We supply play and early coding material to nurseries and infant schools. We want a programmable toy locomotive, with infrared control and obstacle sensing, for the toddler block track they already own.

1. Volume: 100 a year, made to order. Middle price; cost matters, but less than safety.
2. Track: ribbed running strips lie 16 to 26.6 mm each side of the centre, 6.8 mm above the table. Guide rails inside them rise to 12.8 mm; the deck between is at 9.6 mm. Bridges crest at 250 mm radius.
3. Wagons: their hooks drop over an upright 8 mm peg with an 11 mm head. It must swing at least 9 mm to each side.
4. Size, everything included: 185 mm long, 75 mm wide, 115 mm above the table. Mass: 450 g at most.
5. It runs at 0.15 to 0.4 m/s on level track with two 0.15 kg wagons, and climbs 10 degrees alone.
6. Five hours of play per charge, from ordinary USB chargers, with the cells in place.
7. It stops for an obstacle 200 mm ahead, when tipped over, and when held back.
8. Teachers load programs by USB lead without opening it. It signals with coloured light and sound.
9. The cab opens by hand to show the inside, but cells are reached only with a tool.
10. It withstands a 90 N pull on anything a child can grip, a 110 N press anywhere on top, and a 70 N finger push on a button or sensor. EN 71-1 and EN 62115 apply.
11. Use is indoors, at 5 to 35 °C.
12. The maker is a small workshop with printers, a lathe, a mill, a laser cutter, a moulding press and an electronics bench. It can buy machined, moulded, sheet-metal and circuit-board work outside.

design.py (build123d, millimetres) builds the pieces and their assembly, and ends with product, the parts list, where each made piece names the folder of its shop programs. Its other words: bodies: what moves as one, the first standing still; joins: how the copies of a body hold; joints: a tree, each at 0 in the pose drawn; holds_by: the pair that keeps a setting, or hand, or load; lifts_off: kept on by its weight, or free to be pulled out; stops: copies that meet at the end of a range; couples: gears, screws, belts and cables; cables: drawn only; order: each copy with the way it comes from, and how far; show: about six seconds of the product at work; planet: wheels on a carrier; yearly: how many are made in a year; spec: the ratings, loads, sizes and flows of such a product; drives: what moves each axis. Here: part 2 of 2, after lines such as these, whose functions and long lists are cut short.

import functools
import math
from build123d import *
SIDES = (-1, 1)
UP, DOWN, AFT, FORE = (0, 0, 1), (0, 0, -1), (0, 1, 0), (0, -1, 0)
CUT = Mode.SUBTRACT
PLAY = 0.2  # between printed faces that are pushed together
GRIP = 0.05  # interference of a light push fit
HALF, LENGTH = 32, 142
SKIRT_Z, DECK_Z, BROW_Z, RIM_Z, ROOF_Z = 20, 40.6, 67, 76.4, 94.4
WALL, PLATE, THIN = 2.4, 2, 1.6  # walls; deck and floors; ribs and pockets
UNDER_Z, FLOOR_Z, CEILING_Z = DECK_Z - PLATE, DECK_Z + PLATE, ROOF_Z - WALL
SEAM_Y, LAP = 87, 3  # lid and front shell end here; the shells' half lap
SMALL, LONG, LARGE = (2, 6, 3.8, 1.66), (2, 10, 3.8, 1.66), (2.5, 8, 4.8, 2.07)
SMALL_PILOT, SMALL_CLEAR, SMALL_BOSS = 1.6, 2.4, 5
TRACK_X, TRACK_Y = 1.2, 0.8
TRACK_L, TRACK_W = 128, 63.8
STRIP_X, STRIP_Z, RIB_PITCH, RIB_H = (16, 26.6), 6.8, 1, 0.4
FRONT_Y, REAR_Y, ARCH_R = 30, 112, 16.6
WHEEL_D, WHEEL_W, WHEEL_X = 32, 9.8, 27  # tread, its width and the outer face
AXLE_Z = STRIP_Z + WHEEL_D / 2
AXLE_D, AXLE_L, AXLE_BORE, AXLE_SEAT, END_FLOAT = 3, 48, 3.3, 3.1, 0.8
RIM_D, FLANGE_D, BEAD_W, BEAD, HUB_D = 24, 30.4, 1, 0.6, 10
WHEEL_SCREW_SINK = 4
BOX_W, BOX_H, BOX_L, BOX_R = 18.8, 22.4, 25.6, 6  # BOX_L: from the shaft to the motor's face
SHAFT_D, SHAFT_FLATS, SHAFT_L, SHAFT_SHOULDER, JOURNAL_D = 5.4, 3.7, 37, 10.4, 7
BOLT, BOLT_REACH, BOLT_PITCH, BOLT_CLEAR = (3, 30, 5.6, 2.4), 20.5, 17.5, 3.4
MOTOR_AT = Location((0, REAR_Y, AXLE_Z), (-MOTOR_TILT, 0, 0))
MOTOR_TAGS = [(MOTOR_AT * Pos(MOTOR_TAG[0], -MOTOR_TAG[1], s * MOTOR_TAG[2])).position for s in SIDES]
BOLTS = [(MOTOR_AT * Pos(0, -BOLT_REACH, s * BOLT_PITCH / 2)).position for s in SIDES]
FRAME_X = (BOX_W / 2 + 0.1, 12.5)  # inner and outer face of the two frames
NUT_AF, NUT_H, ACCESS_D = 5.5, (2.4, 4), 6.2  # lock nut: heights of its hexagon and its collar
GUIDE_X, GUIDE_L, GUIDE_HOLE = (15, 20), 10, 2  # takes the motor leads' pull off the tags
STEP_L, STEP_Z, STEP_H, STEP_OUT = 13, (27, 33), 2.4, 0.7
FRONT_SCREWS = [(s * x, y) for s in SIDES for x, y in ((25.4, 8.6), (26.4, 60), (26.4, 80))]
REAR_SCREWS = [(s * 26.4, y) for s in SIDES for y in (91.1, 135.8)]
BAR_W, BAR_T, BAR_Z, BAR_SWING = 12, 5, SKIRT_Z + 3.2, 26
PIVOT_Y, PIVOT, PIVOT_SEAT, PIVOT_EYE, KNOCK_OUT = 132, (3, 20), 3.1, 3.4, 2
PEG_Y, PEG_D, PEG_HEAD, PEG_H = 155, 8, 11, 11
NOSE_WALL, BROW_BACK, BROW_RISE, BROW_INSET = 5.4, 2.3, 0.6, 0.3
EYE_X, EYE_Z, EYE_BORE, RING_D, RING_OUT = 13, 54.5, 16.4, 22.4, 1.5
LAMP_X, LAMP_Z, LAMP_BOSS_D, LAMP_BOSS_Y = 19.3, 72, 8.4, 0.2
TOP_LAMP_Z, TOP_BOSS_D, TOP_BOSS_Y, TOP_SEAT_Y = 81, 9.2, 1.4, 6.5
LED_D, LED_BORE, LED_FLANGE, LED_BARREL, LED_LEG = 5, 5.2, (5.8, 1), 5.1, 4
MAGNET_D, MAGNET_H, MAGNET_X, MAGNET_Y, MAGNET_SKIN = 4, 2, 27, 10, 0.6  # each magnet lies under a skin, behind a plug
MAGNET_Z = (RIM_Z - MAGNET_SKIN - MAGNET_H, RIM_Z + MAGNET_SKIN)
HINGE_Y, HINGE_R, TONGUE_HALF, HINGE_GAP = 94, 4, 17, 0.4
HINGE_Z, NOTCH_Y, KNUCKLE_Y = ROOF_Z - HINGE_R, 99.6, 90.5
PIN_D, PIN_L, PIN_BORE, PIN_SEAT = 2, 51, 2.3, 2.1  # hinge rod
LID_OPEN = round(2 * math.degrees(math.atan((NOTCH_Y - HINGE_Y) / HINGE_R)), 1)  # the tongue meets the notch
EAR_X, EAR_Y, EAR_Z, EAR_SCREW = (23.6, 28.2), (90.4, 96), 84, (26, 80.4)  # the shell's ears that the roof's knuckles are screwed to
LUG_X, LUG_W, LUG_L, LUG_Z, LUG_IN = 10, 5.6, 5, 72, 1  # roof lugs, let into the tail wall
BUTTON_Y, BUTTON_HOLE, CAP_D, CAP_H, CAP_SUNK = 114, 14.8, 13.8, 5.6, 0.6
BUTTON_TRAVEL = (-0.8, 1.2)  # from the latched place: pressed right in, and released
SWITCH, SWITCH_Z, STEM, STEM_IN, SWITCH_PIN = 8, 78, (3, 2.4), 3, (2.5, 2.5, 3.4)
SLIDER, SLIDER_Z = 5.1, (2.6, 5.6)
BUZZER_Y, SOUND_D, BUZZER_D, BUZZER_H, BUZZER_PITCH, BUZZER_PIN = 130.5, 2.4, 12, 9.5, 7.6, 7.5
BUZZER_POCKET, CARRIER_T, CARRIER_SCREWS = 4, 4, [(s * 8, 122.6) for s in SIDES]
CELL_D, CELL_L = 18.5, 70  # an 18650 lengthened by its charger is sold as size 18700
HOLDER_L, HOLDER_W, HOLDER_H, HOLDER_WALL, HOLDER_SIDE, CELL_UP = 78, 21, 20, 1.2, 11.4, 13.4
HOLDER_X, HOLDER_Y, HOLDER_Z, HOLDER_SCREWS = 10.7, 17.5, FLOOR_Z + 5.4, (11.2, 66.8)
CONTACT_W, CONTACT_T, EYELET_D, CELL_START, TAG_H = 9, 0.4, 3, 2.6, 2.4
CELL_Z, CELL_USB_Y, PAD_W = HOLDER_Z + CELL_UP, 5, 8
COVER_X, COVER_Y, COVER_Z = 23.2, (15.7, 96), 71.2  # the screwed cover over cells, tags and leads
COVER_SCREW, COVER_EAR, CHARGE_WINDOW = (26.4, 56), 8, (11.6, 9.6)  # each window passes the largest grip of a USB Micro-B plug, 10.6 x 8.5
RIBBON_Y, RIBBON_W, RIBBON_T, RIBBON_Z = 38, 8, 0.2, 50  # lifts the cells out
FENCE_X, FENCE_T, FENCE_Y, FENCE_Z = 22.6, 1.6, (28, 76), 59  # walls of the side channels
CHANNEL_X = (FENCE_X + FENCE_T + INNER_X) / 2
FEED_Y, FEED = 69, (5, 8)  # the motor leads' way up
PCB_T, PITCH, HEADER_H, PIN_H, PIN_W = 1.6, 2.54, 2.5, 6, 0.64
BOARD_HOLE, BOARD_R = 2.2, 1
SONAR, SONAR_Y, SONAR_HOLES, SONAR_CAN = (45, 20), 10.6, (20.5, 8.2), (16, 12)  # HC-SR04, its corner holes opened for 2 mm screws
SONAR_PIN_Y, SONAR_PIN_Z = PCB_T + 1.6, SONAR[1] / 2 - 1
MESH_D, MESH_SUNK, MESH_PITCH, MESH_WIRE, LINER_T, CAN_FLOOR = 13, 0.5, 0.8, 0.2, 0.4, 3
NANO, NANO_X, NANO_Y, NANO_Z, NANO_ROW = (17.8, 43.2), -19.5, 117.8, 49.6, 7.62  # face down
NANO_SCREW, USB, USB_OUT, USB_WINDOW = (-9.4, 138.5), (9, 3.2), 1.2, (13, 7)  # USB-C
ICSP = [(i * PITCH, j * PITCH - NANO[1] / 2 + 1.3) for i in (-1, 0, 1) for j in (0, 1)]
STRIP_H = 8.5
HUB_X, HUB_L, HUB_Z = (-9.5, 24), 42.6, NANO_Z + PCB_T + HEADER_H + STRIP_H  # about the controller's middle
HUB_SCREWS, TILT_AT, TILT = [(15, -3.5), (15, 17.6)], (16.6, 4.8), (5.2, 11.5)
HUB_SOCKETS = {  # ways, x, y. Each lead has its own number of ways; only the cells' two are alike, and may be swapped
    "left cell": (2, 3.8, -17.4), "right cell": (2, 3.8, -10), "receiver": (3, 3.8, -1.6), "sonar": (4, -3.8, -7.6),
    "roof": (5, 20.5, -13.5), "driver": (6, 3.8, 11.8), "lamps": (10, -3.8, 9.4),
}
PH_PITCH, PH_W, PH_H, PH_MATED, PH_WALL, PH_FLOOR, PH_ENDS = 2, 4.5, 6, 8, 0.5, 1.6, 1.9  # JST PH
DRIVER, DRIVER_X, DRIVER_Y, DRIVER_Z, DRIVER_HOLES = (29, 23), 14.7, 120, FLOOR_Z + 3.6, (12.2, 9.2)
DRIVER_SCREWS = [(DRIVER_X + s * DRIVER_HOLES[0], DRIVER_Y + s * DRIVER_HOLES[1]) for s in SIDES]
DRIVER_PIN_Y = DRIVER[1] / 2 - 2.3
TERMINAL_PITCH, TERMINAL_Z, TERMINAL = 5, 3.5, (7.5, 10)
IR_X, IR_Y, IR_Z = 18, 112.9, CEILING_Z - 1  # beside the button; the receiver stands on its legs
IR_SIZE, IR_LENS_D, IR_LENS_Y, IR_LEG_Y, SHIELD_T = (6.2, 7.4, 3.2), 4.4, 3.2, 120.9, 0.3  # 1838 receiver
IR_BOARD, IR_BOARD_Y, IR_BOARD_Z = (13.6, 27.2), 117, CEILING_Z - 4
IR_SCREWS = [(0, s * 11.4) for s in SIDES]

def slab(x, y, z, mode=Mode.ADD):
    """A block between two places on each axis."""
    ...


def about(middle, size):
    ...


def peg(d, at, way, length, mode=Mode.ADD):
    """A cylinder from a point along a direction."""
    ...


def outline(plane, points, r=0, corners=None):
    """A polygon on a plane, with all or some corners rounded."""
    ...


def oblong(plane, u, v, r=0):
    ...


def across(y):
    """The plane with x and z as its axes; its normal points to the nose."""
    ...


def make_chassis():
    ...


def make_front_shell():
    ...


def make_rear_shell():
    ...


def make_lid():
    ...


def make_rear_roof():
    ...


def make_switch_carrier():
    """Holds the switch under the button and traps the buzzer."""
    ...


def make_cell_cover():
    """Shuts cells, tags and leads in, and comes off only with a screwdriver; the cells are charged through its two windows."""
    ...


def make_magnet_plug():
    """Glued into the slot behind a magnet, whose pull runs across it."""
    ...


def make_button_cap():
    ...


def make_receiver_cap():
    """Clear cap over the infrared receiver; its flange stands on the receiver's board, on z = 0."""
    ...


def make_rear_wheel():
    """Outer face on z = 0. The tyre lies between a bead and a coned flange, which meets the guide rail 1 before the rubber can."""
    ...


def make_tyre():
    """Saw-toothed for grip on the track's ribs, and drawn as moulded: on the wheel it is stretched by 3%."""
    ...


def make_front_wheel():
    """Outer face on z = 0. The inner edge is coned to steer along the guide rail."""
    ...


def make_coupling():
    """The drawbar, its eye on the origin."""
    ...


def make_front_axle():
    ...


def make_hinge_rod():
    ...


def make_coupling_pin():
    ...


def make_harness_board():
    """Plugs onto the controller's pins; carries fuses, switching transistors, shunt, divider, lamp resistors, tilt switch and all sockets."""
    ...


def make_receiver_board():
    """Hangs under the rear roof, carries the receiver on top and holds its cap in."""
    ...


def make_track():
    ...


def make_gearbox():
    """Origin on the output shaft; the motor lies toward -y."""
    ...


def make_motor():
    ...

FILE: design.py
def make_output_shaft():
    with BuildPart() as part:
        peg(SHAFT_D, (-SHAFT_L / 2, 0, 0), (1, 0, 0), SHAFT_L)
        slab(about(0, SHAFT_L), about(0, SHAFT_D), about(0, SHAFT_FLATS), Mode.INTERSECT)
        peg(JOURNAL_D, (-SHAFT_SHOULDER, 0, 0), (1, 0, 0), 2 * SHAFT_SHOULDER)
        peg(9, (-BOX_W / 2 + 1.9, 0, 0), (1, 0, 0), BOX_W - 3.8)
        peg(17.5, (2, 0, 0), (1, 0, 0), 4)
        for s in SIDES:
            peg(SMALL_PILOT, (s * SHAFT_L / 2, 0, 0), (-s, 0, 0), 8, CUT)
    return part.part


def pan_screw(d, length, head, high, point=0.8):
    """Cross-recessed; its point is so many diameters long."""
    with BuildPart() as part:
        section = [(0, -length), ((1 - point) * d / 2, -length), (d / 2, point * d - length), (d / 2, 0), (head / 2, 0), (head / 2, 0.55 * high), (0.34 * head, high), (0, high)]
        revolve(outline(Plane.XZ, section), Axis.Z)
        for size in ((d, d / 5), (d / 5, d)):
            slab(about(0, size[0]), about(0, size[1]), (0.45 * high, high), CUT)
    return part.part


def make_small_screw():
    return pan_screw(*SMALL)


def make_long_screw():
    return pan_screw(*LONG)


def make_large_screw():
    return pan_screw(*LARGE)


def make_bolt():
    return pan_screw(*BOLT, point=0.15)


def make_nut():
    with BuildPart() as part:
        with BuildSketch():
            RegularPolygon(NUT_AF / 2, 6, major_radius=False)
            Circle(BOLT[0] / 2, mode=CUT)
        extrude(amount=NUT_H[0])
        with BuildSketch():
            Circle(NUT_AF / 2 - 0.1)
            Circle(BOLT[0] / 2, mode=CUT)
        extrude(amount=NUT_H[1])
    return part.part


def make_magnet():
    with BuildPart() as part:
        peg(MAGNET_D, (0, 0, 0), UP, MAGNET_H)
        chamfer(part.edges().filter_by(GeomType.CIRCLE), 0.15)
    return part.part


def led(legs):
    """The flange's front face on z = 0, the dome toward +z."""
    with BuildPart() as part:
        peg(LED_D, (0, 0, 0), UP, LED_BARREL + LED_D / 2)
        fillet(part.edges().group_by(Axis.Z)[-1], LED_D / 2 - 0.05)
        peg(LED_FLANGE[0], (0, 0, 0), DOWN, LED_FLANGE[1])
        for x in legs:
            slab(about(x, 0.5), about(0, 0.5), (-LED_FLANGE[1], -LED_FLANGE[1] - LED_LEG))
    return part.part


def row(ways, pitch):
    return [(k - (ways - 1) / 2) * pitch for k in range(ways)]


def make_colour_lamp():
    return led(row(4, PITCH / 2))


def make_green_lamp():
    return led(row(2, PITCH))


def make_sonar_board():
    """Origin in the middle of the front face; its angled pins point up."""
    with BuildPart() as part:
        extrude(oblong(across(0), about(0, SONAR[0]), about(0, SONAR[1]), 0.5), PCB_T, dir=AFT)
        for i in SIDES:
            for j in SIDES:
                peg(BOARD_HOLE, (i * SONAR_HOLES[0], 0, j * SONAR_HOLES[1]), AFT, PCB_T, CUT)
        extrude(oblong(across(0), about(0, 10), about(-7.4, 4), 1.9), 3.5, dir=FORE)
        for x in (-13, 0, 13):
            slab(about(x, 4), (PCB_T, PCB_T + 1.5), about(-1.5, 9))
        slab(about(0, 4 * PITCH), (PCB_T, SONAR_PIN_Y + PITCH / 2), (SONAR_PIN_Z - HEADER_H, SONAR_PIN_Z))
        for x in row(4, PITCH):
            slab(about(x, PIN_W), about(SONAR_PIN_Y, PIN_W), (SONAR_PIN_Z, SONAR_PIN_Z + PIN_H))
    return part.part


def make_transducer():
    """Aluminium can with a rolled rim and the cone inside; its back on z = 0."""
    d, length = SONAR_CAN
    with BuildPart() as part:
        peg(d, (0, 0, 0), UP, length)
        fillet(part.edges().group_by(Axis.Z)[-1], 0.4)
        peg(MESH_D, (0, 0, length), DOWN, length - CAN_FLOOR, CUT)
        revolve(outline(Plane.XZ, [(0, CAN_FLOOR), (1, CAN_FLOOR), (1, 7), (3.6, 8.8), (3.4, 9), (0, 7.4)]), Axis.Z)
    return part.part


def make_transducer_mesh():
    """Gauze on a black liner."""
    top, r, wires_across = SONAR_CAN[1] - MESH_SUNK, MESH_D / 2, int(MESH_D / MESH_PITCH) - 1
    with BuildPart() as part:
        with BuildSketch(Plane.XY.offset(top - MESH_WIRE)):
            with GridLocations(MESH_PITCH, 0, wires_across, 1):
                Rectangle(MESH_WIRE, MESH_D)
            with GridLocations(0, MESH_PITCH, 1, wires_across):
                Rectangle(MESH_D, MESH_WIRE)
            Circle(r - LINER_T / 2, mode=Mode.INTERSECT)
        extrude(amount=MESH_WIRE)
        revolve(outline(Plane.XZ, [(1.2, CAN_FLOOR), (r, CAN_FLOOR), (r, top), (r - LINER_T, top), (r - LINER_T, 2 * CAN_FLOOR), (1.2, 2 * CAN_FLOOR)]), Axis.Z)
    return part.part


def make_receiver():
    """Epoxy body with its lens; origin under its front edge; the legs are bent down."""
    w, length, high = IR_SIZE
    leg_y, foot = IR_LEG_Y - IR_Y, IR_BOARD_Z - PCB_T - 1 - IR_Z
    with BuildPart() as part:
        slab(about(0, w - 2 * SHIELD_T), (SHIELD_T, length), (0, high - SHIELD_T))
        with Locations((0, IR_LENS_Y, high - SHIELD_T)):
            Sphere(IR_LENS_D / 2, arc_size1=0, align=(Align.CENTER, Align.CENTER, Align.MIN))
        for x in row(3, PITCH):
            slab(about(x, 0.45), (length, leg_y + 0.2), (0.6, 1))
            slab(about(x, 0.45), about(leg_y, 0.4), (foot, 1))
    return part.part


def make_receiver_shield():
    """Folded tinplate hood with a cross over the lens, a round ear on each side and open seams at its front corners."""
    w, length, high = IR_SIZE
    r, lens = IR_LENS_D / 2, (0, IR_LENS_Y, high - SHIELD_T)
    with BuildPart() as part:
        slab(about(0, w), (0, length), (0, high))
        fillet(part.edges().filter_by(Axis.Y).group_by(Axis.Z)[-1], SHIELD_T)
        peg(IR_LENS_D, (0, length, high - 1), FORE, length - IR_LENS_Y - r)
        for angle in (45, -45):
            with BuildSketch(Plane(lens, z_dir=Vector(AFT).rotate(Axis.Z, angle))):
                Circle(r + SHIELD_T)
            extrude(amount=0.2, both=True)
        for s in SIDES:
            peg(r, (s * w / 2, IR_LENS_Y + r / 2, high / 2), (s, 0, 0), SHIELD_T)
            slab(about(s * (w / 2 - 1.5 * SHIELD_T), SHIELD_T / 2), (0, SHIELD_T), (0, high - SHIELD_T), CUT)
        slab(about(0, w - 2 * SHIELD_T), (SHIELD_T, length), (-1, high - SHIELD_T), CUT)
        with Locations(lens):
            Sphere(r + 0.05, mode=CUT)
    return part.part


def make_switch():
    """8 x 8 latching switch, its underside on z = 0."""
    with BuildPart() as part:
        slab(about(0, SWITCH), about(0, SWITCH), (0, SWITCH))
        slab(about(0, SLIDER + PLAY / 2), about(0, SLIDER + PLAY / 2), (SLIDER_Z[0] + BUTTON_TRAVEL[0], SLIDER_Z[1] + BUTTON_TRAVEL[1]), CUT)
        slab(about(0, STEM[0] + PLAY / 2), about(0, STEM[1] + PLAY / 2), (SLIDER_Z[1], SWITCH), CUT)
        for x in row(2, 2 * SWITCH_PIN[0]):
            for y in row(3, SWITCH_PIN[1]):
                slab(about(x, 0.4), about(y, 0.6), (-SWITCH_PIN[2], 0))
    return part.part


def make_switch_stem():
    with BuildPart() as part:
        slab(about(0, SLIDER), about(0, SLIDER), SLIDER_Z)
        slab(about(0, STEM[0]), about(0, STEM[1]), (SLIDER_Z[1], ROOF_Z - CAP_SUNK - CAP_H + STEM_IN - SWITCH_Z))
    return part.part


def make_buzzer():
    """Its sounding face on z = 0."""
    with BuildPart() as part:
        peg(BUZZER_D, (0, 0, 0), DOWN, BUZZER_H)
        chamfer(part.edges().group_by(Axis.Z)[-1], 0.3)
        peg(2, (0, 0, 0), DOWN, 2, CUT)
        for y in row(2, BUZZER_PITCH):
            peg(0.6, (0, y, -BUZZER_H), DOWN, BUZZER_PIN)
    return part.part


def make_cell():
    """The plus end on y = 0, with the micro USB socket on top behind it."""
    with BuildPart() as part:
        peg(CELL_D, (0, 1, 0), AFT, CELL_L - 1)
        fillet(part.edges().filter_by(GeomType.CIRCLE), 0.5)
        peg(6.6, (0, 0, 0), AFT, 1)
        slab(about(0, 7.5), about(CELL_USB_Y, 2.6), (CELL_D / 2 - 5.5, CELL_D / 2), CUT)
    return part.part


def make_holder():
    """Origin under its front end; the side lips reach over the cell's middle."""
    with BuildPart() as part:
        slab(about(0, HOLDER_W), (0, HOLDER_L), (0, HOLDER_H))
        inside = (HOLDER_WALL, HOLDER_L - HOLDER_WALL)
        peg(CELL_D + 0.1, (0, inside[0], CELL_UP), AFT, inside[1] - inside[0], CUT)
        slab(about(0, 6), inside, (HOLDER_WALL, CELL_UP), CUT)
        slab(about(0, HOLDER_W), inside, (CELL_UP + 3.6, HOLDER_H), CUT)
        slab(about(0, CELL_D - 0.8), inside, (CELL_UP, HOLDER_H), CUT)
        for y in ((inside[0], HOLDER_L / 3), (2 * HOLDER_L / 3, inside[1])):
            slab(about(0, HOLDER_W), y, (HOLDER_SIDE, HOLDER_H), CUT)
            peg(CELL_D + 0.6, (0, y[0], CELL_UP), AFT, y[1] - y[0], CUT)
        for y in HOLDER_SCREWS:
            peg(SMALL_CLEAR, (0, y, 0), UP, HOLDER_WALL, CUT)
        peg(EYELET_D, (0, 0, CELL_UP), AFT, HOLDER_L, CUT)
    return part.part


def make_ribbon():
    """Glued to the left fence, it passes under both cells, and its free end lies on top of them."""
    r, wall = CELL_D / 2, HOLDER_Z + HOLDER_SIDE
    with BuildPart() as part:
        with BuildPart():
            for s in SIDES:
                peg(CELL_D + 2 * RIBBON_T, (s * HOLDER_X, -RIBBON_W / 2, CELL_Z), AFT, RIBBON_W)
            slab((-FENCE_X, HOLDER_X), about(0, RIBBON_W), (wall, COVER_Z), CUT)
        slab((-FENCE_X, RIBBON_T - FENCE_X), about(0, RIBBON_W), (RIBBON_Z, wall))
        slab((-FENCE_X, HOLDER_X), about(0, RIBBON_W), (wall, wall + RIBBON_T))
        slab((-HOLDER_X, HOLDER_X), about(0, RIBBON_W), (CELL_Z + r, CELL_Z + r + RIBBON_T))
        for s in SIDES:
            peg(CELL_D, (s * HOLDER_X, -RIBBON_W / 2, CELL_Z), AFT, RIBBON_W, CUT)
    return part.part


def contact_plate():
    """Riveted to the holder's end wall, with its solder tag on top; y = 0 is the wall."""
    with BuildPart(mode=Mode.PRIVATE) as part:
        slab(about(0, CONTACT_W), (0, CONTACT_T), about(0, CONTACT_W))
        slab(about(0, 2.4), (0, CONTACT_T), (0, HOLDER_H + TAG_H - CELL_UP))
        peg(EYELET_D + GRIP, (0, 0, 0), FORE, HOLDER_WALL)
    return part.part


def make_plus_contact():
    with BuildPart() as part:
        add(contact_plate())
        peg(5, (0, 0, 0), AFT, CELL_START - HOLDER_WALL)
        chamfer(part.edges().group_by(Axis.Y)[-1], 0.5)
    return part.part


def make_spring_contact():
    """Its conical coil is about 9 long when free, and drawn pressed by the cell."""
    reach = HOLDER_L - HOLDER_WALL - CELL_START - CELL_L
    wire_d, radii, turns = 0.6, (4, 1.6), 3
    high = reach - CONTACT_T - wire_d
    with BuildPart() as part:
        add(contact_plate())
        with BuildLine():
            slope = math.degrees(math.atan((radii[1] - radii[0]) / high))
            coil = Helix(high / turns, high, radii[0], (0, CONTACT_T, 0), AFT, slope)
        with BuildSketch(Plane(coil @ 0, z_dir=coil % 0)):
            Circle(wire_d / 2)
        sweep(is_frenet=True)
        peg(2 * radii[1] + 1.5 * wire_d, (0, reach, 0), FORE, wire_d)
    return part.part


def make_controller():
    """Nano board face down: z = 0 is its parts side, the long headers point up, USB-C toward +y."""
    w, length = NANO
    with BuildPart() as part:
        slab(about(0, w), about(0, length), (0, PCB_T))
        extrude(oblong(across(length / 2 + USB_OUT), about(0, USB[0]), (-USB[1], 0), 1.2), 7.4, dir=FORE)
        extrude(oblong(across(length / 2 + USB_OUT), about(0, USB[0] - 0.7), (0.35 - USB[1], -0.35), 1), 6, dir=FORE, mode=CUT)
        with Locations(Location((0, 3, -0.5), (0, 0, 45))):
            Box(7, 7, 1)
        slab(about(0, 6), about(-6, 3.5), (-2, 0))
        slab(about(0, 6.5), about(-10, 3.5), (PCB_T, PCB_T + 1.6))
        slab(about(0, 4), about(10, 10), (PCB_T, PCB_T + 1.5))
        slab(about(0, 3 * PITCH), about(ICSP[0][1] + PITCH / 2, 2 * PITCH), (-HEADER_H, 0))
        for x, y in ICSP:
            slab(about(x, PIN_W), about(y, PIN_W), (-HEADER_H - PIN_H, 0))
        for s in SIDES:
            slab(about(s * NANO_ROW, PITCH), about(0, 15 * PITCH), (PCB_T, PCB_T + HEADER_H))
            for y in row(15, PITCH):
                slab(about(s * NANO_ROW, PIN_W), about(y, PIN_W), (PCB_T, PCB_T + HEADER_H + PIN_H))
    return part.part


def make_socket_strip():
    """A socket for a row of 2.54 pins along x, its mouth on z = 0."""
    with BuildPart() as part:
        slab(about(0, 15 * PITCH), about(0, PITCH), (0, STRIP_H))
        for x in row(15, PITCH):
            slab(about(x, PIN_W - GRIP), about(0, PIN_W - GRIP), (0, PIN_H + 0.5), CUT)
    return part.part


def make_driver():
    """Underside on z = 0; screw terminals toward -y, pins at the back."""
    front = -DRIVER[1] / 2
    with BuildPart() as part:
        extrude(oblong(Plane.XY, about(0, DRIVER[0]), about(0, DRIVER[1]), 1), PCB_T, dir=UP)
        with Locations((0, 0, PCB_T)):
            with GridLocations(2 * DRIVER_HOLES[0], 2 * DRIVER_HOLES[1], 2, 2):
                Hole(BOARD_HOLE / 2)
        slab(about(0, 4 * TERMINAL_PITCH), (front, front + TERMINAL[0]), (PCB_T, PCB_T + TERMINAL[1]))
        for x in row(4, TERMINAL_PITCH):
            peg(3.4, (x, front + TERMINAL[0] / 2, PCB_T + TERMINAL[1]), DOWN, 2, CUT)
            peg(2.6, (x, front, PCB_T + TERMINAL_Z), AFT, 2, CUT)
        for s in SIDES:
            slab(about(s * 5.5, 5), about(2, 4), (PCB_T, PCB_T + 1.5))
        slab(about(0, 6 * PITCH), about(DRIVER_PIN_Y, PITCH), (PCB_T, PCB_T + HEADER_H))
        for x in row(6, PITCH):
            slab(about(x, PIN_W), about(DRIVER_PIN_Y, PIN_W), (PCB_T, PCB_T + HEADER_H + PIN_H))
    return part.part


def make_tilt_switch():
    with BuildPart() as part:
        peg(TILT[0], (0, 0, 0), UP, TILT[1])
        fillet(part.edges().group_by(Axis.Z)[-1], 1)
    return part.part


def ph_socket(ways):
    """JST PH header along y on z = 0, with its key slot toward +x."""
    length = ways * PH_PITCH + PH_ENDS
    with BuildPart() as part:
        slab(about(0, PH_W), about(0, length), (0, PH_H))
        slab(about(0, PH_W - 2 * PH_WALL), about(0, length - 2 * PH_WALL), (PH_FLOOR, PH_H), CUT)
        slab((0, PH_W / 2), about(0, length - 4.6), (2.6, PH_H), CUT)
    return part.part


def ph_plug(ways):
    length = ways * PH_PITCH + PH_ENDS
    with BuildPart() as part:
        slab(about(0, PH_W - 2 * PH_WALL + GRIP), about(0, length - 2 * PH_WALL + GRIP), (PH_FLOOR, PH_MATED))
        slab((0, PH_W / 2), about(0, length - 4.8), (2.8, PH_H))
        slab(about(0, PH_W), about(0, length), (PH_H + PLAY, PH_MATED))
    return part.part


def make_socket_2():
    return ph_socket(2)


def make_socket_3():
    return ph_socket(3)


def make_socket_4():
    return ph_socket(4)


def make_socket_5():
    return ph_socket(5)


def make_socket_6():
    return ph_socket(6)


def make_socket_10():
    return ph_socket(10)


def make_plug_2():
    return ph_plug(2)


def make_plug_3():
    return ph_plug(3)


def make_plug_4():
    return ph_plug(4)


def make_plug_5():
    return ph_plug(5)


def make_plug_6():
    return ph_plug(6)


def make_plug_10():
    return ph_plug(10)


# ---------------------------------------------------------------- places

def facing(at, way):
    """Puts a piece's +z along one of the main directions."""
    turns = {UP: (0, 0, 0), DOWN: (0, 180, 0), FORE: (90, 0, 0), AFT: (-90, 0, 0), (1, 0, 0): (0, 90, 0), (-1, 0, 0): (0, -90, 0)}
    return Location(tuple(at), turns[way])


def on_hub(x, y):
    return Location((NANO_X + x, NANO_Y + y, HUB_Z + PCB_T))


def sockets(ways):
    return [on_hub(x, y) for n, x, y in HUB_SOCKETS.values() if n == ways]


IR_BOARD_AT = facing((IR_X, IR_BOARD_Y, IR_BOARD_Z), DOWN)

if __name__ == "__main__":
    small, long_screw, large = make_small_screw(), make_long_screw(), make_large_screw()
    rear_wheel, tyre, front_wheel, bolt, nut = make_rear_wheel(), make_tyre(), make_front_wheel(), make_bolt(), make_nut()
    magnet, colour_lamp, transducer, mesh = make_magnet(), make_colour_lamp(), make_transducer(), make_transducer_mesh()
    holder, plus, spring, cell = make_holder(), make_plus_contact(), make_spring_contact(), make_cell()
    strip, magnet_plug = make_socket_strip(), make_magnet_plug()
    socket_2, socket_3, plug_2, plug_3 = make_socket_2(), make_socket_3(), make_plug_2(), make_plug_3()
    assembly = Compound(children=[
        Location((TRACK_X, TRACK_Y, 0)) * make_track(),  # Track-1
        Location() * make_chassis(),  # Chassis-1
        Location() * make_front_shell(),  # Front shell-1
        Location() * make_rear_shell(),  # Rear shell-1
        Location() * make_lid(),  # Lid-1
        Location() * make_rear_roof(),  # Rear roof-1
        Location() * make_switch_carrier(),  # Switch carrier-1
        Location((0, BUTTON_Y, ROOF_Z - CAP_SUNK)) * make_button_cap(),  # Button cap-1
        Location() * make_cell_cover(),  # Cell cover-1
        Location((0, PIVOT_Y, BAR_Z)) * make_coupling(),  # Coupling-1
        Location((0, PIVOT_Y, DECK_Z - PIVOT[1])) * make_coupling_pin(),  # Coupling pin-1
        facing((-PIN_L / 2, HINGE_Y, HINGE_Z), (1, 0, 0)) * make_hinge_rod(),  # Hinge rod-1
        facing((-AXLE_L / 2, FRONT_Y, AXLE_Z), (1, 0, 0)) * make_front_axle(),  # Front axle-1
        *[facing((s * WHEEL_X, FRONT_Y, AXLE_Z), (-s, 0, 0)) * front_wheel for s in SIDES],  # Front wheel
        *[facing((s * WHEEL_X, REAR_Y, AXLE_Z), (-s, 0, 0)) * rear_wheel for s in SIDES],  # Rear wheel
        *[facing((s * (WHEEL_X - BEAD_W), REAR_Y, AXLE_Z), (-s, 0, 0)) * tyre for s in SIDES],  # Tyre
        *[facing((s * (WHEEL_X - WHEEL_SCREW_SINK), REAR_Y, AXLE_Z), (s, 0, 0)) * long_screw for s in SIDES],  # Wheel screw
        MOTOR_AT * make_gearbox(),  # Gearbox-1
        MOTOR_AT * make_motor(),  # Motor-1
        Location((0, REAR_Y, AXLE_Z)) * make_output_shaft(),  # Output shaft-1
        *[facing((FRAME_X[1], b.Y, b.Z), (1, 0, 0)) * bolt for b in BOLTS],  # Gearbox bolt
        *[facing((-FRAME_X[1], b.Y, b.Z), (-1, 0, 0)) * nut for b in BOLTS],  # Gearbox nut
        *[facing((x, y, UNDER_Z), DOWN) * large for x, y in FRONT_SCREWS + REAR_SCREWS],  # Shell screw
        *[Location((s * MAGNET_X, MAGNET_Y, z)) * magnet for z in MAGNET_Z for s in SIDES],  # Magnet
        *[Location((s * MAGNET_X, MAGNET_Y, z)) * magnet_plug for z in MAGNET_Z for s in SIDES],  # Magnet plug
        *[facing((s * LAMP_X, NOSE_WALL, LAMP_Z), FORE) * colour_lamp for s in SIDES],  # Colour lamp
        Location((0, TOP_SEAT_Y, TOP_LAMP_Z), (90, 0, 90)) * make_green_lamp(),  # Green lamp-1
        Location((0, SONAR_Y, EYE_Z)) * make_sonar_board(),  # Ultrasonic board-1
        *[facing((s * EYE_X, SONAR_Y, EYE_Z), FORE) * transducer for s in SIDES],  # Transducer
        *[facing((s * EYE_X, SONAR_Y, EYE_Z), FORE) * mesh for s in SIDES],  # Transducer mesh
        *[facing((s * SONAR_HOLES[0], SONAR_Y + PCB_T, EYE_Z + j * SONAR_HOLES[1]), AFT) * small for j in SIDES for s in SIDES],  # Ultrasonic screw
        *[Location((s * HOLDER_X, HOLDER_Y, HOLDER_Z)) * holder for s in SIDES],  # Cell holder
        *[Location((s * HOLDER_X, HOLDER_Y + HOLDER_WALL, CELL_Z)) * plus for s in SIDES],  # Plus contact
        *[Location((s * HOLDER_X, HOLDER_Y + HOLDER_L - HOLDER_WALL, CELL_Z), (0, 0, 180)) * spring for s in SIDES],  # Minus contact
        *[Location((s * HOLDER_X, HOLDER_Y + y, HOLDER_Z + HOLDER_WALL)) * small for s in SIDES for y in HOLDER_SCREWS],  # Holder screw
        *[Location((s * HOLDER_X, HOLDER_Y + CELL_START, CELL_Z)) * cell for s in SIDES],  # Cell
        Location((0, RIBBON_Y, 0)) * make_ribbon(),  # Pull ribbon-1
        *[Location((s * COVER_SCREW[0], COVER_SCREW[1], COVER_Z + PLATE)) * large for s in SIDES],  # Cover screw
        Location((NANO_X, NANO_Y, NANO_Z)) * make_controller(),  # Controller-1
        Location((*NANO_SCREW, NANO_Z + PCB_T)) * small,  # Controller screw-1
        Location((DRIVER_X, DRIVER_Y, DRIVER_Z)) * make_driver(),  # Motor driver-1
        *[Location((x, y, DRIVER_Z + PCB_T)) * small for x, y in DRIVER_SCREWS],  # Driver screw
        Location((NANO_X, NANO_Y, HUB_Z)) * make_harness_board(),  # Harness board-1

        *[Location((NANO_X + s * NANO_ROW, NANO_Y, HUB_Z - STRIP_H), (0, 0, 90)) * strip for s in SIDES],  # Socket strip
        *[on_hub(x, y) * small for x, y in HUB_SCREWS],  # Harness screw
        on_hub(*TILT_AT) * make_tilt_switch(),  # Tilt switch-1
        *[at * socket_2 for at in sockets(2)],  # Two way socket
        sockets(3)[0] * socket_3,  # Three way socket-1
        sockets(4)[0] * make_socket_4(),  # Four way socket-1
        sockets(5)[0] * make_socket_5(),  # Five way socket-1
        sockets(6)[0] * make_socket_6(),  # Six way socket-1
        sockets(10)[0] * make_socket_10(),  # Ten way socket-1
        *[at * plug_2 for at in sockets(2)],  # Two way plug
        sockets(3)[0] * plug_3,  # Three way plug-1
        sockets(4)[0] * make_plug_4(),  # Four way plug-1
        sockets(5)[0] * make_plug_5(),  # Five way plug-1
        sockets(6)[0] * make_plug_6(),  # Six way plug-1
        sockets(10)[0] * make_plug_10(),  # Ten way plug-1
        Location((0, BUTTON_Y, SWITCH_Z)) * make_switch(),  # Power switch-1
        Location((0, BUTTON_Y, SWITCH_Z)) * make_switch_stem(),  # Switch stem-1
        Location((0, BUZZER_Y, CEILING_Z)) * make_buzzer(),  # Buzzer-1
        *[facing((x, y, RIM_Z), DOWN) * long_screw for x, y in CARRIER_SCREWS],  # Carrier screw
        *[facing((s * LUG_X, LENGTH, LUG_Z), AFT) * small for s in SIDES],  # Roof screw
        *[facing((s * EAR_SCREW[0], SEAM_Y + HINGE_GAP, EAR_SCREW[1]), FORE) * large for s in SIDES],  # Knuckle screw
        Location((IR_X, IR_BOARD_Y, IR_BOARD_Z)) * make_receiver_cap(),  # Receiver cap-1
        Location((IR_X, IR_Y, IR_Z)) * make_receiver(),  # Infrared receiver-1
        Location((IR_X, IR_Y, IR_Z)) * make_receiver_shield(),  # Receiver shield-1
        IR_BOARD_AT * make_receiver_board(),  # Receiver board-1
        *[IR_BOARD_AT * Location((x, y, PCB_T)) * small for x, y in IR_SCREWS],  # Receiver screw
    ])

# ---------------------------------------------------------------- product

RED, YELLOW, GREEN = "#9c1020 plastic", "#f7a400 plastic", "#17b85a plastic"
GEARMOTOR = "DC gear motor TT, 3-6 V, 1:48, double shaft, 200 rpm, 0.08 N m at stall"
SONAR_UNIT = "ultrasonic sensor module HC-SR04 5 V 15 mA"
HOLDER_UNIT = "battery holder 78 x 21, one bay, with spring and button contacts"
SWITCH_UNIT = "latching push switch 8 x 8, two poles, 30 V 0.1 A"
RECEIVER_UNIT = "infrared receiver VS1838B 38 kHz 3.3 V"
WAYS = {2: "Two", 3: "Three", 4: "Four", 5: "Five", 6: "Six", 10: "Ten"}


def printed(folder, finish):
    return {"folder": folder, "material": "PLA", "finish": finish}


def bought(name, finish, material, grams):
    return {"bought": name, "finish": finish, "material": material, "grams": grams}


def copies(piece, *numbers):
    """Piece-1 to Piece-n, or from the first number to the second."""
    first, last = (1, *numbers)[-2:]
    return [f"{piece}-{n}" for n in range(first, last + 1)]


PIECES = {
    "Chassis": printed("chassis", RED),
    "Front shell": printed("front_shell", YELLOW),
    "Rear shell": printed("rear_shell", YELLOW),
    "Lid": printed("lid", GREEN),
    "Rear roof": printed("rear_roof", GREEN),
    "Switch carrier": printed("switch_carrier", GREEN),
    "Cell cover": printed("cell_cover", "black plastic"),
    "Magnet plug": printed("magnet_plug", GREEN),
    "Button cap": printed("button_cap", "white plastic"),
    "Receiver cap": printed("receiver_cap", "clear"),
    "Coupling": printed("coupling", RED),
    "Front wheel": printed("front_wheel", YELLOW),
    "Rear wheel": printed("rear_wheel", YELLOW),
    "Tyre": {"folder": "tyre", "material": "rubber NR", "finish": "black rubber"},
    "Front axle": {"folder": "front_axle", "material": "stainless steel 304", "finish": "stainless steel"},
    "Hinge rod": {"folder": "hinge_rod", "material": "stainless steel 304", "finish": "stainless steel"},
    "Harness board": {"folder": "harness_board", "material": "FR4", "finish": "#1d6b3a plastic"},
    "Receiver board": {"folder": "receiver_board", "material": "FR4", "finish": "#1d6b3a plastic"},
    "Track": bought("block track, straight piece 128 x 64", "#98979c plastic", "ABS", 20),
    "Gearbox": bought(GEARMOTOR, "#f2d21b plastic", "ABS", 11),
    "Motor": bought(GEARMOTOR, "zinc steel", "steel", 17),
    "Output shaft": bought(GEARMOTOR, "white plastic", "acetal (POM)", 2),
    "Gearbox bolt": {"bought": "ISO7045 M3x30"},
    "Gearbox nut": {"bought": "ISO10511 M3"},
    "Coupling pin": {"bought": "ISO2338 3x20"},
    **{name: {"bought": "TAPPING 2.5x8"} for name in ("Shell screw", "Cover screw", "Knuckle screw")},
    **{name: {"bought": "TAPPING 2x10"} for name in ("Wheel screw", "Carrier screw")},
    **{f"{name} screw": {"bought": "TAPPING 2x6"} for name in ("Ultrasonic", "Holder", "Controller", "Driver", "Harness", "Roof", "Receiver")},
    "Magnet": {"bought": "MAGNET 4x2"},
    "Colour lamp": bought("RGB LED 5 mm, common cathode, 20 mA", "clear", "epoxy", 0.3),
    "Green lamp": bought("green LED 5 mm, 20 mA", "#2c5a1c plastic", "epoxy", 0.3),
    "Ultrasonic board": bought(SONAR_UNIT, "#1c4f9c plastic", "FR4", 4.5),
    "Transducer": bought(SONAR_UNIT, "aluminium", "aluminium", 1.8),
    "Transducer mesh": bought(SONAR_UNIT, "black plastic", "ABS", 0.2),
    "Cell holder": bought(HOLDER_UNIT, "black plastic", "PP", 7),
    "Plus contact": bought(HOLDER_UNIT, "nickel", "steel", 0.4),
    "Minus contact": bought(HOLDER_UNIT, "nickel", "spring steel", 0.6),
    "Cell": bought("lithium cell 18700, 3.7 V 2600 mAh, with protection, thermistor and micro USB charger", "#1b2230 plastic", "steel", 47),
    "Pull ribbon": {**bought("satin ribbon 8 x 0.2", "red fabric", "fabric", 0.1), "flexible": True},
    "Controller": bought("controller module Nano ATmega328P with USB-C, 7-12 V", "#1c4f9c plastic", "FR4", 7),
    "Motor driver": bought("motor driver module L9110S, two H-bridges, 12 V, each 0.8 A, 1.5 A peak", "#2f8f5a plastic", "FR4", 7),
    "Socket strip": bought("socket strip 1 x 15, 2.54 pitch", "black plastic", "PBT-GF30", 1),
    "Tilt switch": bought("rolling ball tilt switch SW-520D", "brass", "brass", 0.6),
    **{f"{word} way {part}": bought(f"JST PH {part}, {ways} ways, 2 A", "white plastic", "PA6", round(0.05 * ways, 2))
       for ways, word in WAYS.items() for part in ("socket", "plug")},
    "Power switch": bought(SWITCH_UNIT, "black plastic", "PA6", 0.8),
    "Switch stem": bought(SWITCH_UNIT, "blue plastic", "acetal (POM)", 0.1),
    "Buzzer": bought("passive piezo buzzer 12 mm, 5 V", "black plastic", "PBT-GF30", 1.5),
    "Infrared receiver": bought(RECEIVER_UNIT, "black plastic", "epoxy", 0.3),
    "Receiver shield": bought(RECEIVER_UNIT, "nickel", "steel", 0.2),
}

# ---------------------------------------------------------------- wiring

SIGNAL_D, POWER_D, BEND_R = 1, 1.3, 6  # 28 and 24 AWG; the widest bend that is laid
PLUG_Z = HUB_Z + PCB_T + PH_MATED
TAG_Y, TAG_Z = (HOLDER_Y + HOLDER_WALL + CONTACT_T / 2, HOLDER_Y + HOLDER_L - HOLDER_WALL - CONTACT_T / 2), HOLDER_Z + HOLDER_H + TAG_H - 1
LAMP_TIP_Y = NOSE_WALL + LED_FLANGE[1] + LED_LEG


def laid(corners, body="frame"):
    """Points and directions of a wire that is bent evenly round each corner of its way."""
    spots = [Vector(c) for c in corners]
    runs = [b - a for a, b in zip(spots, spots[1:])]
    ways = [run.normalized() for run in runs]
    turns = [0, *(math.tan(math.radians(a.get_angle(b)) / 2) for a, b in zip(ways, ways[1:])), 0]
    radii = [min(BEND_R, run.length / max(a + b, 1e-6)) for run, a, b in zip(runs, turns, turns[1:])]
    path = [(spots[0], ways[0])]
    for k in range(1, len(runs)):
        reach = min(radii[k - 1], radii[k]) * turns[k]
        path += [(spots[k] - ways[k - 1] * reach, ways[k - 1]), (spots[k] + ways[k] * reach, ways[k])]
    path.append((spots[-1], ways[-1]))
    kept = [path[0], *(b for a, b in zip(path, path[1:]) if (b[0] - a[0]).length > 0.05)]
    return [[body, [round(v, 2) for v in spot], [round(v, 3) for v in way]] for spot, way in kept]


def wire(colour, through, d=SIGNAL_D):
    return {"d": d, "finish": f"{colour} plastic", "through": through}


def way_of(name, k):
    """x and y of way k of a plug on the harness board."""
    ways, x, y = HUB_SOCKETS[name]
    return NANO_X + x, NANO_Y + y + row(ways, PH_PITCH)[k]


def into_plug(name, k, z):
    """The last two corners of a wire that drops from height z into way k of a plug."""
    return [(*way_of(name, k), high) for high in (z, PLUG_Z)]


def left_channel(x, lane, start, rise, top):
    """Aft along the left channel, under both corbels, and up over the harness board."""
    low, high = 51 + 1.3 * lane, 64.8 + 1.15 * lane
    return [(x, start + 1.2 * lane, low), (x, 68 - lane / 2, low), (x, 84 - lane / 2, high), (x, rise - 1.2 * lane, high), (x, rise - 1.2 * lane, top)]


def right_channel(lane):
    """Down into the right channel, aft, across in front of the switch, and into the lamps' plug."""
    x, level, y, top = CHANNEL_X - 0.7 + 1.3 * (lane % 2), lane // 2, 99 + 1.2 * lane, 81.5
    low, aft, way = 56.4 - 1.2 * level, 1.15 * lane - 19.8, way_of("lamps", 4 + lane)
    down = [(x, 38 - 1.8 * level, 79), (x, 46 - 1.3 * level, low)]
    return [*down, (x, y, low), (x, y, top), (aft, y, top), (aft, way[1] + way[0] - aft, top), *into_plug("lamps", 4 + lane, top)]


def wires():
    out = []
    # Cells: each holder's plus runs aft between the cells, under the cover, and with its minus to a plug of its own
    for s, name, lanes in zip(SIDES, ("left cell", "right cell"), ((-8, -6.5), (-3.5, -5))):
        plus = [(s * (HOLDER_X - 1.2), TAG_Y[0]), (s * 0.7, TAG_Y[0]), (s * 0.7, 86.4 + s * 0.4), (lanes[1], 95.4 + s * 0.4)]
        minus = [(-HOLDER_X, TAG_Y[1])] if s < 0 else [(HOLDER_X - 1.2, TAG_Y[1]), (lanes[0], TAG_Y[1])]
        for k, (colour, start) in enumerate((("black", minus), ("red", plus))):
            riser = lanes[k], way_of(name, k)[1]
            out.append(wire(colour, laid([*[(*at, TAG_Z) for at in (*start, riser)], (*riser, 77.4), *into_plug(name, k, 77.4)]), POWER_D))
    # Colour lamps: red, common, green, blue
    for k, (x, colour) in enumerate(zip(row(4, PITCH / 2), ("orange", "black", "green", "#1a2a55"))):
        lane, top = -CHANNEL_X - 0.2, 76 + 1.2 * k
        left = [(x - LAMP_X, y, z) for y, z in ((LAMP_TIP_Y, LAMP_Z), (12, LAMP_Z), (15.5, 74.4), (20 + k / 2, 74.4))]
        way = [*left, (lane, 26 + 2.2 * k, 74.4), *left_channel(lane, k, 36, 103.2, top), (lane, 112.5 + 2 * k, top)]
        out.append(wire(colour, laid([*way, *into_plug("lamps", k, top)])))
        right = [(x + LAMP_X, LAMP_TIP_Y, LAMP_Z), (x + LAMP_X, 13.6, LAMP_Z), (x + LAMP_X + 1, 16, 83), (x + LAMP_X + 4, 27, 85 - 1.2 * k)]
        out.append(wire("red" if k == 0 else colour, laid([*right, *right_channel(2 + k)])))
    # Green lamp
    for k, (z, colour) in enumerate(zip(row(2, PITCH), ("black", "green"))):
        z += TOP_LAMP_Z
        loop = [(0, TOP_SEAT_Y + LED_FLANGE[1] + LED_LEG, z), (0, 21 + k, z), (8, 17 - 2 * k, 75 + 1.4 * k), (15.5 - k, 15 - 2 * k, 76 + 1.4 * k), (14.5, 17 - 2 * k, 85.5 + 2 * k), (21, 30, 86 + 1.4 * k)]
        out.append(wire(colour, laid([*loop, *right_channel(k)])))
    # Ultrasonic module: ground, echo, trigger, 5 V
    for k, (x, colour) in enumerate(zip(row(4, PITCH), ("#dfe8d0", "#1a2a55", "orange", "#5a3a22"))):
        lane, top = -CHANNEL_X + 1.5, 75.6 + 1.2 * k
        y, z = SONAR_Y + SONAR_PIN_Y, 81.6 + 1.4 * k
        loop = [(x, y, EYE_Z + SONAR_PIN_Z + PIN_H), (x, y, z + 1.6 * k), (-9.2, y, z + k), (-17, y + k, z - 6 + 0.6 * k), (-22.5, y + 3 + k, z + 3), (lane, 34 + 1.2 * k, z)]
        out.append(wire(colour, laid([*loop, *left_channel(lane, k, 44, 101.4, top), *into_plug("sonar", k, top)])))
    # Receiver: 3.3 V, ground, signal. Stowed to and fro under the roof, as this lead too is 110 long or more, then in front of the switch to the plug
    for k, (x, colour) in enumerate(zip(row(3, PITCH), ("red", "black", "yellow"))):
        x, lane, y, z = IR_X + x, -11 - 1.2 * k, 107.2 - 1.2 * k, 79.2
        levels = [(IR_LEG_Y, IR_BOARD_Z - PCB_T - 1), (IR_LEG_Y, z + 4.4), (108, z + 4.4), (108, z + 2.2), (136, z + 2.2), (136, z), (y, z)]
        way = [*[(x, *at) for at in levels], (lane, y, z), (lane, way_of("receiver", 2 - k)[1], z)]
        out.append(wire(colour, laid([*way, *into_plug("receiver", 2 - k, z)])))
    # Roof: the switch's common and its two poles, and the buzzer. The lead is 110 long or more, so that the roof can be laid aside, and is stowed over the driver
    pin_x, pin_y, pin_z = SWITCH_PIN[0], BUTTON_Y + SWITCH_PIN[1], SWITCH_Z - SWITCH_PIN[2]
    ends = [[(pin_x, BUTTON_Y)], [(pin_x, pin_y)], [(4, 118), (-pin_x, pin_y)], [(7, 119.4), (0, BUZZER_Y - BUZZER_PITCH / 2)], [(8, 120.8), (0, BUZZER_Y + BUZZER_PITCH / 2)]]
    for k, (end, colour) in enumerate(zip(ends, ("black", "red", "orange", "#dfe8d0", "black"))):
        x, y, z = 19 + 1.2 * k, way_of("roof", 4 - k)[1], 70
        stowed = [(x, *at) for at in ((y, 75.2), (125, 75.2), (125, 59.5), (98, 59.5), (98, z), (end[0][1], z))]
        tip = pin_z if k < 3 else CEILING_Z - BUZZER_H - BUZZER_PIN
        out.append(wire(colour, laid([*into_plug("roof", 4 - k, 75.2)[::-1], *stowed, *[(*at, z) for at in end], (*end[-1], tip)])))
    out.append(wire("black", laid([(s * pin_x, BUTTON_Y, pin_z + 0.6) for s in SIDES])))
    # Driver: two inputs, ground, battery, and the same two inputs for the second bridge
    for k, (x, colour) in enumerate(zip(row(6, PITCH), ("yellow", "orange", "black", "red", "yellow", "orange"))):
        x, y, z, lane = DRIVER_X + x, DRIVER_Y + DRIVER_PIN_Y, DRIVER_Z + PCB_T + HEADER_H + PIN_H, 126.4 + 1.35 * k
        way = [(x, y, z), (x, y, z + 1.5), (x, lane, 67.2), (-7.8, lane, 67.2), (-7.8, lane, 75.7), *into_plug("driver", k, 75.7)]
        out.append(wire(colour, laid(way), POWER_D if colour in ("black", "red") else SIGNAL_D))
    # Motor: through the guide, up through the deck, aft along the right channel, into one bridge's terminals; two links tie the other bridge's to them
    for k, (s, colour) in enumerate(zip(SIDES, ("red", "black"))):
        tag, y = MOTOR_TAGS[k], FEED_Y - s * 1.4
        x, z, front = DRIVER_X + row(4, TERMINAL_PITCH)[3 - k], DRIVER_Z + PCB_T + TERMINAL_Z, DRIVER_Y - DRIVER[1] / 2 + 2
        way = [tuple(tag), (GUIDE_X[1] + 2.2, tag.Y, tag.Z), (CHANNEL_X + 0.8, y, tag.Z), (CHANNEL_X, y, z + 0.8 * s), (CHANNEL_X, 97 - s, z + 0.8 * s), (x, 103 - s, z + 0.65), (x, front, z + 0.65)]
        out.append(wire(colour, laid(way), POWER_D))
        link = [(front, z - 0.6), (front - 2.5, z - 0.6), (103 - 2 * k, z - 1.2 - 2.6 * k)]
        out.append(wire(colour, laid([*[(x, *at) for at in link], *[(x - 2 * TERMINAL_PITCH, *at) for at in link[::-1]]]), POWER_D))
    return out


# ---------------------------------------------------------------- bodies, joins, order

SONAR_PARTS = ["Ultrasonic board-1", *copies("Transducer", 2), *copies("Transducer mesh", 2)]
HUB_SOCKET_COPIES = [name for ways, word in WAYS.items() for name in copies(f"{word} way socket", len(sockets(ways)))]
HUB_PLUGS = [name.replace("socket", "plug") for name in HUB_SOCKET_COPIES]
ROLL = 180 / math.pi / (WHEEL_D / 2)  # degrees of the wheels for each mm of track
RUN = (round(TRACK_Y + 1 - FRONT_Y, 1), round(TRACK_Y + TRACK_L - 1 - REAR_Y, 1))  # all wheels stay on this one piece of track


def put(names, way=None, travel=None):
    """A step of the order: straight in from one direction, or with a list of moves from its place outward."""
    step = {"put": [names] if isinstance(names, str) else names}
    if way:
        step.update({"from": way, "travel": travel} if travel else {"path": way})
    return step


def group(name, *steps):
    return {"group": name, "steps": list(steps)}


ORDER = [
    *[group(f"drive wheel {n}", put(f"Rear wheel-{n}"), put(f"Tyre-{n}", (s, 0, 0), 12)) for n, s in enumerate(SIDES, 1)],
    group("face and cells",
          put("Front shell-1"),
          put([*copies("Colour lamp", 2), "Green lamp-1"], [(0, 11, 0), (0, 0, 25)]),
          *[put(copies(name, 2), [(0, 9, 0), (0, 0, 15)]) for name in ("Magnet", "Magnet plug")],
          put(SONAR_PARTS, [(0, 13, 0), (0, 0, 45)]),
          put(copies("Ultrasonic screw", 4), AFT, 10),
          *[put([f"Cell holder-{n}", f"Plus contact-{n}", f"Minus contact-{n}"], UP, 45) for n in (1, 2)],
          put(copies("Holder screw", 4), UP, 45)),
    group("harness",
          put("Harness board-1"),
          put(copies("Socket strip", 2), DOWN, 6),
          put([*HUB_SOCKET_COPIES, "Tilt switch-1"], UP, 6)),
    group("controls",
          put("Rear shell-1"),
          put("Controller-1", UP, 40),
          put("Controller screw-1", UP, 35),
          put("Motor driver-1", UP, 35),
          put(copies("Driver screw", 2), UP, 35),
          put("@harness", UP, 25),
          put(copies("Harness screw", 2), UP, 20)),
    group("carrier", put("Switch carrier-1"), put(["Power switch-1", "Switch stem-1"], UP, 12), put("Button cap-1", UP, 8)),
    group("receiver board", put("Receiver board-1"), put(["Infrared receiver-1", "Receiver shield-1"], UP, 12)),
    group("roof",
          put("Rear roof-1"),
          put("Receiver cap-1", DOWN, 25),
          put("@receiver board", DOWN, 25),
          put(copies("Receiver screw", 2), DOWN, 18),
          put("Buzzer-1", DOWN, 25),
          put("@carrier", DOWN, 25),
          put(copies("Carrier screw", 2), DOWN, 18)),
    group("lid",
          put("Lid-1"),
          *[put(copies(name, 3, 4), [(0, 9, 0), (0, 0, -6)]) for name in ("Magnet", "Magnet plug")]),
    group("locomotive",
          put("Chassis-1"),
          put("Gearbox nut-1", DOWN, 10),
          put("Gearbox nut-2", UP, 10),
          put(["Gearbox-1", "Motor-1", "Output shaft-1"], DOWN, 34),
          put(copies("Gearbox bolt", 2), (1, 0, 0), 50),
          *[put(f"@drive wheel {n}", (s, 0, 0), 24) for n, s in enumerate(SIDES, 1)],
          *[put(f"Wheel screw-{n}", (s, 0, 0), 22) for n, s in enumerate(SIDES, 1)],
          put("Front axle-1", (1, 0, 0), 58),
          *[put(f"Front wheel-{n}", (s, 0, 0), 22) for n, s in enumerate(SIDES, 1)],
          put("Coupling-1", AFT, 20),
          put("Coupling pin-1", UP, 22),
          put("@face and cells", UP, 10),
          put(copies("Shell screw", 6), DOWN, 30),
          put("@controls", [(0, 10, 0), (0, 0, 10)]),
          put(copies("Shell screw", 7, 10), DOWN, 30),
          put(HUB_PLUGS, UP, 28),  # the roof lies beside the body on its leads
          put("@roof", UP, 14),
          put(copies("Knuckle screw", 2), FORE, 12),
          put(copies("Roof screw", 2), AFT, 10),
          put("Pull ribbon-1", UP, 35),
          *[put(f"Cell-{n}", [(0, 0, 14), (-3 * s, 0, 5), (0, -3.2, 0), (0, 0, 30)]) for n, s in enumerate(SIDES, 1)],
          {**put("Cell cover-1", (0, -0.8, 0.6), 60), "turn": {"at": [0, COVER_Y[1], COVER_Z + PLATE], "axis": [-1, 0, 0], "angle": 25}},
          put(copies("Cover screw", 2), UP, 25),
          put("@lid", UP, 20),
          put("Hinge rod-1", (1, 0, 0), 58)),
    put("Track-1"),
    put("@locomotive", UP, 15),
]

MOVING = {
    "rear axle": ["Output shaft-1", *copies("Rear wheel", 2), *copies("Tyre", 2), *copies("Wheel screw", 2)],
    "front axle": ["Front axle-1", *copies("Front wheel", 2)],
    "drawbar": ["Coupling-1"],
    "lid": ["Lid-1", *copies("Magnet", 3, 4), *copies("Magnet plug", 3, 4)],
    "button": ["Button cap-1", "Switch stem-1"],
}
ALL_COPIES = [name for item in ORDER for step in item.get("steps", [item]) for name in step["put"] if not name.startswith("@")]
FRAME = [name for name in ALL_COPIES if name != "Track-1" and not any(name in body for body in MOVING.values())]

product = {
    "name": "Printed toy locomotive with infrared control",
    "yearly": 100,
    "pieces": PIECES,
    "bodies": {"track": ["Track-1"], "frame": FRAME, **MOVING},
    "joins": [
        *[[f"Tyre-{n}", f"Rear wheel-{n}", "snap"] for n in (1, 2)],  # stretched over the wheel's bead
        *[[wheel, "Front axle-1", "glue"] for wheel in copies("Front wheel", 2)],
        ["Hinge rod-1", "Rear roof-1", "glue"],
        ["Button cap-1", "Switch stem-1", "press"],  # only pushed on; its flange is what keeps it
        ["Power switch-1", "Switch carrier-1", "glue"],
        *[[name, "Front shell-1", "glue"] for name in (*copies("Colour lamp", 2), "Green lamp-1", *copies("Magnet", 2), *copies("Magnet plug", 2), "Pull ribbon-1")],
        *[[name, "Lid-1", "glue"] for name in (*copies("Magnet", 3, 4), *copies("Magnet plug", 3, 4))],
        *[[f"Cell-{n}", f"Cell holder-{n}", "snap"] for n in (1, 2)],
        *[[name, "Harness board-1", "solder"] for name in (*HUB_SOCKET_COPIES, *copies("Socket strip", 2), "Tilt switch-1")],
        ["Infrared receiver-1", "Receiver board-1", "solder"],
        # Plugs and pins are held by their contact springs and come apart by hand
        *[[plug, socket, "press"] for plug, socket in zip(HUB_PLUGS, HUB_SOCKET_COPIES)],
        *[[name, "Controller-1", "press"] for name in copies("Socket strip", 2)],
    ],
    "joints": [
        # The run is as long as the track that is laid; its range here is that of the one piece
        {"name": "run", "type": "slide", "on": "track", "moves": "frame", "at": [0, LENGTH / 2, STRIP_Z], "axis": AFT, "range": RUN, "lifts_off": True},
        {"name": "rear axle", "type": "hinge", "on": "frame", "moves": "rear axle", "at": [0, REAR_Y, AXLE_Z], "axis": [-1, 0, 0]},
        {"name": "front axle", "type": "hinge", "on": "frame", "moves": "front axle", "at": [0, FRONT_Y, AXLE_Z], "axis": [-1, 0, 0]},
        {"name": "drawbar", "type": "hinge", "on": "frame", "moves": "drawbar", "at": [0, PIVOT_Y, BAR_Z], "axis": UP, "range": [-BAR_SWING, BAR_SWING]},
        {"name": "lid", "type": "hinge", "on": "frame", "moves": "lid", "at": [0, HINGE_Y, HINGE_Z], "axis": [-1, 0, 0], "range": [0, LID_OPEN], "holds_by": ["Magnet-3", "Magnet-1"]},
        {"name": "button", "type": "slide", "on": "frame", "moves": "button", "at": [0, BUTTON_Y, ROOF_Z], "axis": UP, "range": BUTTON_TRAVEL, "holds_by": ["Switch stem-1", "Power switch-1"]},
    ],
    "stops": [
        *[{"joint": "drawbar", "at": s * BAR_SWING, "between": ["Coupling-1", "Chassis-1"]} for s in SIDES],
        {"joint": "lid", "at": 0, "between": ["Lid-1", "Front shell-1"]},
        {"joint": "lid", "at": LID_OPEN, "between": ["Lid-1", "Rear roof-1"]},
        *[{"joint": "button", "at": end, "between": ["Switch stem-1", "Power switch-1"]} for end in BUTTON_TRAVEL],
    ],
    "couples": [
        {"follows": "run", "drive": "rear axle", "ratio": 1 / ROLL, "between": ["Track-1", "Tyre-1"], "friction": True, "planet": True},
        {"follows": "front axle", "drive": "run", "ratio": ROLL, "between": ["Front wheel-1", "Track-1"], "friction": True, "planet": True},
    ],
    # 200 rpm on wheels of 32 gives 0.34 m/s. The tyres bear 1.7 N and slip at about 1.4 N, or 0.022 N m, which spares the gears; a slope of 10 degrees takes 0.6 N
    "drives": [{"joint": "rear axle", "by": ["Gearbox-1", "Output shaft-1"], "rated": 0.03, "peak": 0.08, "speed": 1200, "brake": False}],
    # Rails
    #   Battery, 7.4 V (8.4 full), 1.8 A peak: right cell > fuse > link transistor > left cell > fuse > reverse guard and main transistor > controller's VIN and driver
    #   The roof switch works the transistors' gates with 0.1 mA. Off, it parts the two cells, so that both can charge in place from one charger; left on, the link's fuse opens
    #   5 V, 0.1 A: controller's regulator > ultrasonic module; its pins feed lamps and buzzer
    #   3.3 V, 5 mA: controller > infrared receiver
    # Loads and inputs, all through the harness board on the controller's pins; leads are soldered and sleeved at lamps, modules, holders and switch
    #   Motor, 5 ohm: 0.25 A running; stalled on full cells 1.7 A in a pulse, 1.2 A mean at the 70% cap. Both bridges of the driver in parallel (D6, D9) bear 1.6 A, 3 A peak
    #   A shunt in the driver's return (A6) shows a stall at every speed: after 0.5 s above 80% of the stall current at the set duty and the measured battery voltage, the controller stops the motor
    #   Ultrasonic module: trigger D5, echo D4, four wires in the left channel
    #   Colour lamps: D10, D11, D12 through 330 ohm each, four wires in each channel; green lamp: D8 through 150 ohm, right channel; one plug for all lamps
    #   Receiver: D2, three wires from the rear roof; buzzer: D3, roof plug; tilt switch: D7; divider 10 k and 4.7 k: A7
    #   The roof switch is the stop button: it cuts driver and controller. There is no brake, encoder or fan
    "cables": wires(),
    "order": ORDER,
    "show": [
        {"move": {"button": BUTTON_TRAVEL[0]}, "seconds": 0.3},
        {"move": {"button": 0}, "light": True, "seconds": 0.3},
        {"move": {"rear axle": round((RUN[1] - 1) * ROLL)}, "seconds": 0.8},
        {"move": {"rear axle": round((RUN[0] + 1) * ROLL)}, "seconds": 1.6},
        {"move": {"rear axle": 0}, "seconds": 1},
        {"move": {"lid": LID_OPEN}, "seconds": 1.2},
        {"move": {"lid": 0}, "seconds": 1},
    ],
    "spec": {
        "size": [None, 2 * (HALF + STEP_OUT), None],
        "grams": 360,
        "volts": 7.4, "watts": 3, "run_hours": 5,
        "loads": [  # a child's full pull and push, as toys are tested
            *[{"on": "Coupling-1", "newtons": 90, "way": way, "at": [0, PEG_Y, BAR_Z + BAR_T + PEG_H / 2]} for way in (AFT, DOWN)],
            {"on": "Lid-1", "newtons": 110, "way": DOWN, "at": [0, SEAM_Y / 2, ROOF_Z]},
            {"on": "Rear roof-1", "newtons": 90, "way": UP, "at": [0, BUTTON_Y - BUTTON_HOLE, ROOF_Z]},
            {"on": "Transducer-1", "newtons": 70, "way": AFT, "at": [-EYE_X, -RING_OUT, EYE_Z]},
            {"joint": "button", "newtons": 70},
        ],
    },
}
